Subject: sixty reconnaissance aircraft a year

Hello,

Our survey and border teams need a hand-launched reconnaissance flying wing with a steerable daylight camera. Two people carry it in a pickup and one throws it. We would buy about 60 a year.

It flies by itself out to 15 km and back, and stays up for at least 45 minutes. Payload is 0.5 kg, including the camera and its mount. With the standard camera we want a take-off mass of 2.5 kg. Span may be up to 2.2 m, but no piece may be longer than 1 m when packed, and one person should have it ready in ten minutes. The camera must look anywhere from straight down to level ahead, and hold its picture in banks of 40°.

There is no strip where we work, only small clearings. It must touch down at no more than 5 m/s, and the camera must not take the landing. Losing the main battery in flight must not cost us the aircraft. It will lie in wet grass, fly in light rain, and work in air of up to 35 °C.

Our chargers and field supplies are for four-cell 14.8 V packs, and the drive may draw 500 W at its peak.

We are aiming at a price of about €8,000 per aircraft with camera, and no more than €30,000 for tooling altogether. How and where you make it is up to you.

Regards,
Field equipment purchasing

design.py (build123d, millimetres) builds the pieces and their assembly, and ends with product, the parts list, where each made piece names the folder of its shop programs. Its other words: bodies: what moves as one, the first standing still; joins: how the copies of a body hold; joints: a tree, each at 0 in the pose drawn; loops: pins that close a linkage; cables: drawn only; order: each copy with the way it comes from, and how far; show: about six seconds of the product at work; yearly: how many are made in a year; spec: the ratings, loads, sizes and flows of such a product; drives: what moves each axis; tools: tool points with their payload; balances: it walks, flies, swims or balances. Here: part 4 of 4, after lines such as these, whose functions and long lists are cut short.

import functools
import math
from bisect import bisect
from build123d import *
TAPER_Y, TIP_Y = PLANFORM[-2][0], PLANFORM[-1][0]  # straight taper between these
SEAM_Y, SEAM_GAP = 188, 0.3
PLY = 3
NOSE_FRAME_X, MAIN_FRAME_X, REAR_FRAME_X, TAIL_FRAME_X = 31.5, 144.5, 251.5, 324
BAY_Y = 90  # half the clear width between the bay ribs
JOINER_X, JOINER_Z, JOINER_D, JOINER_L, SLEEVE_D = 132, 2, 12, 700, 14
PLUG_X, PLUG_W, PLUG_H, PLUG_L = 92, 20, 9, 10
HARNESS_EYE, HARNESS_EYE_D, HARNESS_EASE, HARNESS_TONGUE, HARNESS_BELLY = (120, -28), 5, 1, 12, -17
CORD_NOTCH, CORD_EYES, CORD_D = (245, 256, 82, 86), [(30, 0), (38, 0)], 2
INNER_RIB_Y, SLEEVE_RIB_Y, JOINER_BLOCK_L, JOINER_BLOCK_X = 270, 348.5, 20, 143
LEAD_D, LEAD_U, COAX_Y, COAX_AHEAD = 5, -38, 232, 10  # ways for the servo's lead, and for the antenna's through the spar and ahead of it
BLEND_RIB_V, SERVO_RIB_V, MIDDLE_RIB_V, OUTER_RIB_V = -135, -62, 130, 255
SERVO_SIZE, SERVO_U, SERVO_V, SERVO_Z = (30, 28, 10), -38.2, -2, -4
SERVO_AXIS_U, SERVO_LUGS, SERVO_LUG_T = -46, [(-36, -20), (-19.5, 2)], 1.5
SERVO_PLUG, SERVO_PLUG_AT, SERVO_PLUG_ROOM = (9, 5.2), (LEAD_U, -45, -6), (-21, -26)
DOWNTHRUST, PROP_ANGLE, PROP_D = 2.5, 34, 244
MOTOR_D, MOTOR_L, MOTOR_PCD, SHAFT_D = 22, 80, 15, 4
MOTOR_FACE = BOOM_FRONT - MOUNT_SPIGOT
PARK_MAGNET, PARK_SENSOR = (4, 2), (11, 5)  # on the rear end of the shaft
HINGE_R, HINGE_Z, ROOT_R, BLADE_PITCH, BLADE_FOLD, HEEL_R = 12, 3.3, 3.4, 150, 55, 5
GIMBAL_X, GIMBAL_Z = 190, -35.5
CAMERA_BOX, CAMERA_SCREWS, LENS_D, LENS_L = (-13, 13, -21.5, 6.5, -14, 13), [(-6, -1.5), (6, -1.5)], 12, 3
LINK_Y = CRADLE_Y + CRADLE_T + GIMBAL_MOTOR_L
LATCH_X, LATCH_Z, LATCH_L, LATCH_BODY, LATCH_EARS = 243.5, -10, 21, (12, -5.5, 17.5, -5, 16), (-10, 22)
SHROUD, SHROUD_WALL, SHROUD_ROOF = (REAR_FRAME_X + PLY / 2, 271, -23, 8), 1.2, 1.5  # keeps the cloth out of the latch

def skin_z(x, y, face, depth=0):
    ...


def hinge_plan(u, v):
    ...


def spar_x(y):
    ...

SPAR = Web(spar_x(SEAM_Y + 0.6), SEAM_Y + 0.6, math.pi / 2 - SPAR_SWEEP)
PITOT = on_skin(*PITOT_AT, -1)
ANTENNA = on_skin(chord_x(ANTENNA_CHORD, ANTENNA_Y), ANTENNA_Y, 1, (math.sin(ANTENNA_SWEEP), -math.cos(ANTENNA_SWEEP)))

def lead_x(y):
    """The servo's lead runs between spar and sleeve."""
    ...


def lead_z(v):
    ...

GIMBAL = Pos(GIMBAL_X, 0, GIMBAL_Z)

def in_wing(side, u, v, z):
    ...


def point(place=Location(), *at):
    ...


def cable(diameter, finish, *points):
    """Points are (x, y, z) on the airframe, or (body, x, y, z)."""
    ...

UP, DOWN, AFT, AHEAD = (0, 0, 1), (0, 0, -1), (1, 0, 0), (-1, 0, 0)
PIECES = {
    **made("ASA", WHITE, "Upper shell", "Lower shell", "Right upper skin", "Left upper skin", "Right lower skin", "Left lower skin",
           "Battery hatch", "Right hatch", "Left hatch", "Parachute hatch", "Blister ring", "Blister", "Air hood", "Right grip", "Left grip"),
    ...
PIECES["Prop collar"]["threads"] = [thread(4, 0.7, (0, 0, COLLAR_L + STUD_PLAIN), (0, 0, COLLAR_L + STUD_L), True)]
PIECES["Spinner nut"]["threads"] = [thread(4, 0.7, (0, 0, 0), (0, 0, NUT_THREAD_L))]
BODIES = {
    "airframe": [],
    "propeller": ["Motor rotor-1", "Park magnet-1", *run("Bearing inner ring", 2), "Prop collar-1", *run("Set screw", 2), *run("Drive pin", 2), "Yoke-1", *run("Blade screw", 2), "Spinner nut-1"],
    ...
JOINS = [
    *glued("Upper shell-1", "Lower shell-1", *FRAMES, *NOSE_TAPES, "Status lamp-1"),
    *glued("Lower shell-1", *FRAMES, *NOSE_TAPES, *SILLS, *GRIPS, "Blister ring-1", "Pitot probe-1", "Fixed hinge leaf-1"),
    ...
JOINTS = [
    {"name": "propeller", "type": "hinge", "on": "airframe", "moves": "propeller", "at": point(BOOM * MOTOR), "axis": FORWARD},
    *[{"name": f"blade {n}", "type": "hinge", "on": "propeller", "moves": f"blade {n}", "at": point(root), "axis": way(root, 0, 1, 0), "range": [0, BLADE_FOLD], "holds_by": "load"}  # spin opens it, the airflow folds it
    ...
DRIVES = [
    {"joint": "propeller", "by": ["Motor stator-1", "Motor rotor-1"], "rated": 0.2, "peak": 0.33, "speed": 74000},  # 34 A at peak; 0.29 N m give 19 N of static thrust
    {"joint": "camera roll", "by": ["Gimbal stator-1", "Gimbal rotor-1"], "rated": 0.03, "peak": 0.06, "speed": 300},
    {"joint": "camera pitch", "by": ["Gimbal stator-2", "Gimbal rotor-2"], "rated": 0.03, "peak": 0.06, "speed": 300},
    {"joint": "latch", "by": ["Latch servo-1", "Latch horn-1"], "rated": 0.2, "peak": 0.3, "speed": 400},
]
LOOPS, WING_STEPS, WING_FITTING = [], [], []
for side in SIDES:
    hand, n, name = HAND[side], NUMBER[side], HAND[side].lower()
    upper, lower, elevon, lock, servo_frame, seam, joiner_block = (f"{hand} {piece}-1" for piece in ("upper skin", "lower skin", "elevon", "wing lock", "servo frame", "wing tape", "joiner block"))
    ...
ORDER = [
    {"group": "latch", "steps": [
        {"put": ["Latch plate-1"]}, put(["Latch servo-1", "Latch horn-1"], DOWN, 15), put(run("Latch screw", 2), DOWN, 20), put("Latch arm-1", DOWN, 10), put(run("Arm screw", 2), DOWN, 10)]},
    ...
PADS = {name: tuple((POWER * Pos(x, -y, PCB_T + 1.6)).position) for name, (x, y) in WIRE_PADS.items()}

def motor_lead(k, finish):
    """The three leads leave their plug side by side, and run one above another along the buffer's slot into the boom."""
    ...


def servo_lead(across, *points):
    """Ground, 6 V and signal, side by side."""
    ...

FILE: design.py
def wing_lead(side):
    """From the wing's plug to the servo's socket, and on from the servo's plug with slack to lift the servo out."""
    at = lambda u, v, z: tuple(in_wing(side, u, v, z).position)
    u, v, z = SERVO_PLUG_AT
    inboard = [(PLUG_X + 3, SEAM_Y + PLUG_L, JOINER_Z), (lead_x(INNER_RIB_Y), INNER_RIB_Y, JOINER_Z), *[(lead_x(SLEEVE_RIB_Y), SLEEVE_RIB_Y + k, JOINER_Z) for k in (-JOINER_BLOCK_L - 6, -JOINER_BLOCK_L, 2)],
               *[(*hinge_plan(LEAD_U, rib_v), lead_z(rib_v)) for rib_v in (BLEND_RIB_V, SERVO_RIB_V)]]
    slack = [(u, v + 8, z), (u + 0.5, v + 12, z), (u - 3, v + 15.5, z), (u - 9, v + 15, z + 0.5), (u - 13, v + 19, z + 1), (SERVO_AXIS_U - 4, SERVO_V - SERVO_SIZE[1] / 2, SERVO_Z)]
    return [*servo_lead(AFT, *[(x, side * y, z) for x, y, z in inboard], at(u, v - 10, z)), *servo_lead(UP, *[at(*spot) for spot in slack])]


def gimbal_flex(k):
    """Two flexible circuits run through both hollow shafts, to the motors, their encoders and the camera."""
    fixed = [(201, k, 3), (222, k, 3), (229, k, -2), (229.5, k, GIMBAL_Z + 5), (228, k, GIMBAL_Z + 0.5), (222, 0, GIMBAL_Z + k)]
    rolling = [(213, 0, 0), (211, 2, 0), (210.5, 10, 2), (206, 19, 9), (202, 23, 10.5), (198, 25.3, 7), (192.5, 25.5, 0), (190, LINK_Y + 0.5, 0)]
    return cable(0.4, "orange plastic", *fixed, *[("roll stage", x, y, GIMBAL_Z + z + k) for x, y, z in rolling], ("camera", GIMBAL_X, CAMERA_BOX[3], GIMBAL_Z + k))


def harness(side):
    """The front leg is looped through its lug outside the shell, just ahead of the balance point, and taped along the belly; the rear leg is looped through the rear frame.
    The rest of each lies folded in the pack."""
    (x, z), y, notch = HARNESS_EYE, BAY_Y + 1.5 * PLY, sum(CORD_NOTCH[2:]) / 2
    loop = [(x + 16, y, z + 2), (x + 8, y - 3.5, z), (x + 2.5, y - 3, z), (x + 1.2, y, z), (x + 2.5, y + 3, z), (x + 8, y + 3.5, z), (x + 16, y + 1, z + 2)]
    belly = [(x, y, skin_z(x, y, -1) + rise) for x, y, rise in ((150, y, -1.2), (175, y - 1, -1.2), (205, 89, -1.2), (235, notch, -1.2), (244, notch, -1.1), (248.5, notch, 0.8), (252, notch, 3))]
    (inner, level), (outer, _) = CORD_EYES
    back = [(REAR_FRAME_X + 3, inner, level), (REAR_FRAME_X - 1.5, inner, level), (REAR_FRAME_X - 4, (inner + outer) / 2, level), (REAR_FRAME_X - 1.5, outer, level), (REAR_FRAME_X + 1.5, outer, level)]
    legs = (([*loop, *belly], (SHROUD[0] + 3, notch, LATCH_Z)), (back, (SHROUD[0] + 3, outer, level)))
    return [cable(CORD_D, "yellow fabric", *[(x, side * y, z) for x, y, z in points], ("parachute", end[0], side * end[1], end[2])) for points, end in legs]

# Rails. 14.8 V, 34 A peak: battery with its own protection, XT60, shunt on the power board, arming plug, motor controller (50 A), MR60, three 14 AWG leads, motor.
#   The controller limits the power to 500 W, which is 30 A from a full pack. It brakes the propeller and, by the park sensor, which it feeds, sets and holds the blades level. Pulling the arming plug stops the motor and leaves the rest alive.
# 14.8 V, 1 A, fused 1.5 A: power board to the gimbal controller, which drives both gimbal motors, reads their encoders and feeds the camera (flexible circuits) and the video transmitter.
# 6 V, 3 A: a converter on the power board behind a 2 A fuse of its own: each wing's servo through a 1.5 A fuse, the right from the power board, the left through the link and the autopilot.
# 5 V, 3 A: two converters on the power board, one from the battery, fused 2 A and set to 5.2 V, the other from the backup pack and set to 5.0 V; the autopilot measures both packs.
#   Each feeds the rail through an electronic fuse, which lets nothing back and opens above 5.5 V.
#   The rail feeds the pitot probe and, through the link, the autopilot (3.3 V inside), data radio, satellite receiver, lamp and, fused 1.1 A, the latch servo.
#   So a fault in a wing, on the 6 V rail, in the battery or in one 5 V converter leaves the parachute its supply. Unplugging both packs switches the aircraft off.
# Neighbouring sockets on a board differ in their number of poles, so that the backup pack (2) can't be plugged onto the payload's 14.8 V (5).
# Apart from the power and servo leads, each cable is a sheath with several cores
CABLES = [
    *[cable(3.2, finish, (84, -74, z), (85, -79, z), (90, -84.5, z), (99, -86, z), (108, -81, z), (111, -71, z), (111, -50, z), (111, -26, z)) for finish, z in (("red rubber", -4.4), ("black rubber", -11.6))],
    cable(3.2, "red rubber", (111, 6, -4.4), (111, 12, -4.4), (108, 26, 0), (101, 44, 3), (100, 62, 2), (103, 80, -4), (103, 91.5, -6), (103.5, 102, -6), (104, 108, -4), PADS["battery +"]),
    cable(3.2, "black rubber", (111, 6, -11.6), (111, 12, -11.6), (107, 26, -9), (99, 44, -4), (98, 62, -5), (97, 80, -9), (95, 91.5, -9), (94, 102, -7), (94, 108, -4), PADS["battery -"]),
    cable(3.2, "black rubber", (108, 160, 3), (111, 159.5, 3), (118, 155, 2), (120.5, 148, 1), (117.5, 141.5, -1.5), PADS["controller -"]),
    cable(3.2, "red rubber", (108, 167, 3), (112, 166.5, 2.5), (121, 160, -2), (125, 149, -6), (121, 136, -3.5), PADS["controller +"]),
    motor_lead(-1, "black rubber"), motor_lead(0, "yellow rubber"), motor_lead(1, "red rubber"),
    cable(1.2, "white rubber", (MOTOR_L - MOTOR_FACE + PARK_SENSOR[1], 0, 0.7), (20, 0, 2), (26, 0.5, 6.5), (32, 3, 8), (35.5, 9, 8), (36, 20, 8), (36, 72, 8), (39, 82, 8.5), (46, 92, 9), (44, 120, 9),
          (46, 140, 7), (52, 148.5, 5.5), (58, 150.3, 5), (64, 151.5, 5)),  # park sensor
    cable(3, "grey rubber", (76, -113, -9.5), (81, -105, -8.5), (94, -99, -5), (104, -92, -1), (113, -82, 1), (119, -68, 3), (120.5, -50, 4), (120.5, 50, 4), (119, 68, 3), (113, 82, 1.5), (105, 92, 1),
          (94, 98.5, -1), (70, 99.5, -5.5), (54, 103, -5.5), (48.5, 113, -4), (53, 121, -3), (59.5, 122, -2)),  # link
    cable(2, "red rubber", (95.5, -82.5, 12), (104, -82.5, 11), (114, -81, 6), (119, -74, -3), (121.5, -62, -10), (122, -45, -12), (122, -18, -12)),  # backup pack
    cable(2, "red rubber", (122, 2, -12), (122, 12, -12), (119, 30, -7), (116, 48, -3), (115, 64, -2), (111, 76, -1), (102, 84, 2), (96, 91.5, 2.5), (88, 96, 2.5), (78, 97, 0), (71, 102, -2), (69, 108.5, -2)),  # and on to the board
    cable(2, "red rubber", (78, 108.5, -2), (84, 102.5, -0.5), (95, 101.5, 5), (116, 101.5, 5.5), (123, 103, 8.5), (132, 105, 11), (146, 107, 8), (160, 101, 3), (170, 91.5, 1), (180, 70, 2), (188, 30, 4), (188, 12, 4)),  # payload supply
    cable(1.5, "white rubber", (91, 145.5, -2), (92, 150, -3.5), (93, 157, -3.5), (93.5, 163, 0)),  # throttle
    cable(1.5, "grey rubber", (79, 145.5, -2), (78, 143, -6), (68, 140, -8), (52, 139, -6.5), (42, 139, -4), (36, 139, -4), tuple((PITOT * Pos(0, 0, -7)).position)),  # pitot probe
    *servo_lead(AFT, (69, 145.5, -2), (72, 153, -5), (82, 169, -5), (91, 176, -3), (95, 178, 1)),
    *servo_lead(AFT, (67.5, -144, -10), (72, -156, -11.5), (83, -169, -10), (91, -174.5, -4), (95, -178, 1)),
    *wing_lead(1), *wing_lead(-1),
    cable(2, "white rubber", (92.5, -113, -9.5), (100, -106, -10), (120, -104, -10), (146, -106, -7), (165, -100, -4), (177, -88, -2), (183, -45, 3), (190, -25, 4), (192, -12, 4)),  # gimbal commands
    *servo_lead(UP, (102.5, -113, -10), (120, -110, -10), (146, -110, -8), (185, -106, -5), (210, -97, -4), (218, -90, -4), (232, -62, -2), (242, -30, 0), (243.5, -5.5, 0)),  # latch servo
    cable(2, "grey rubber", (104.5, -139, -9.5), (118, -128, -9.5), (146, -119, -8), (172, -112, -1), (187, -97, 1), (190, -88, 2), (198, -74, 4.5), (200, -66.5, 5)),  # satellite receiver
    cable(1.5, "white rubber", (67.5, -134, -9.5), (72, -128, -12.5), (100, -122, -13), (120, -116, -10), (146, -114, -7), (155, -106, -2), (157, -91, 2.5), (153, -60, 10), (152, 0, 18), (152, 32, 21), (152, 39.8, 28)),  # lamp
    cable(1.5, "white rubber", (78, -165, -9.5), (66, -160, -9), (56, -157, -7), (51, -156, -1.5), (56, -155, 3.8), (66, -155, 4)),  # data radio
    cable(1.5, "yellow rubber", (183, -12, 4), (179, -60, 4), (173, -91, 3.5), (162, -108, 6), (146, -118, 10), (132, -120, 11), (123, -120, 7.5), (117, -120, 4.5), (106, -120, 4)),  # video and its supply
    cable(1.4, "black rubber", (66, -147, 4), (56, -147, 5), (47, -152, 6), (44, -165, 5), (48, -178, 3), (52, -184, 2)),  # data antenna
    cable(1.4, "black rubber", (106, -132, 4), (114, -134, 4), (120, -145, 5), (121, -165, 5.5), (116, -174.5, 5), (106, -175, 4), (95, -174, 4.5), (90, -174.8, 3.5), (88, -178, 2)),  # video antenna, in the body
    cable(1.4, "black rubber", (88, -198, 2), (86, -210, 2), (80, -224, 2), *[(spar_x(COAX_Y) + k * SPAR.dy, k * SPAR.dx - COAX_Y, JOINER_Z) for k in (6, 0, -5)],
          *[(spar_x(y) - COAX_AHEAD, -y, z) for y, z in ((242, JOINER_Z), (INNER_RIB_Y, JOINER_Z), (SLEEVE_RIB_Y, JOINER_Z), (440, 1.5), (600, 0.8), (870, -0.5))],
          tuple((ANTENNA * Pos(0, 0, -3)).position)),  # video antenna, in the wing
    gimbal_flex(-0.25), gimbal_flex(0.25),
    *harness(1), *harness(-1),
]

product = {
    "name": "Hand-launched reconnaissance flying wing",
    "yearly": 60,
    "pieces": PIECES,
    "bodies": BODIES,
    "joins": JOINS,
    "joints": JOINTS,
    "loops": LOOPS,
    "drives": DRIVES,
    "tools": [{"on": "Camera deck-1", "at": point(GIMBAL), "payload_kg": 0.5}],
    "balances": True,
    "cables": CABLES,
    "order": ORDER,
    "show": [
        {"move": {"propeller": 720, "right servo": -20, "left servo": -20}, "seconds": 1, "steady": True},
        {"move": {"propeller": 1440, "right servo": 20, "left servo": -20, "camera pitch": 90}, "seconds": 1, "steady": True},
        {"move": {"propeller": 2160, "right servo": -20, "left servo": 20, "camera pitch": 45, "camera roll": 45}, "seconds": 1, "steady": True},
        {"move": {"propeller": 2880, "right servo": 20, "left servo": 20, "camera pitch": 0, "camera roll": -45}, "seconds": 1, "steady": True},
        {"move": {"propeller": 3240 + PROP_ANGLE, "right servo": 0, "left servo": 0, "camera roll": 0}, "seconds": 0.8},  # parked with its blades level, so that they fold clear of the ground
        {"move": {"blade 1": BLADE_FOLD, "blade 2": BLADE_FOLD, "latch": 90}, "seconds": 0.5},
        {"move": {"hatch": 110}, "seconds": 0.7},
        {"move": {"parachute": 45}, "seconds": 0.5},
    ],
    "spec": {"grams": 2500, "size": [None, 2 * TIP_Y, None], "volts": 14.8, "watts": 500},
}
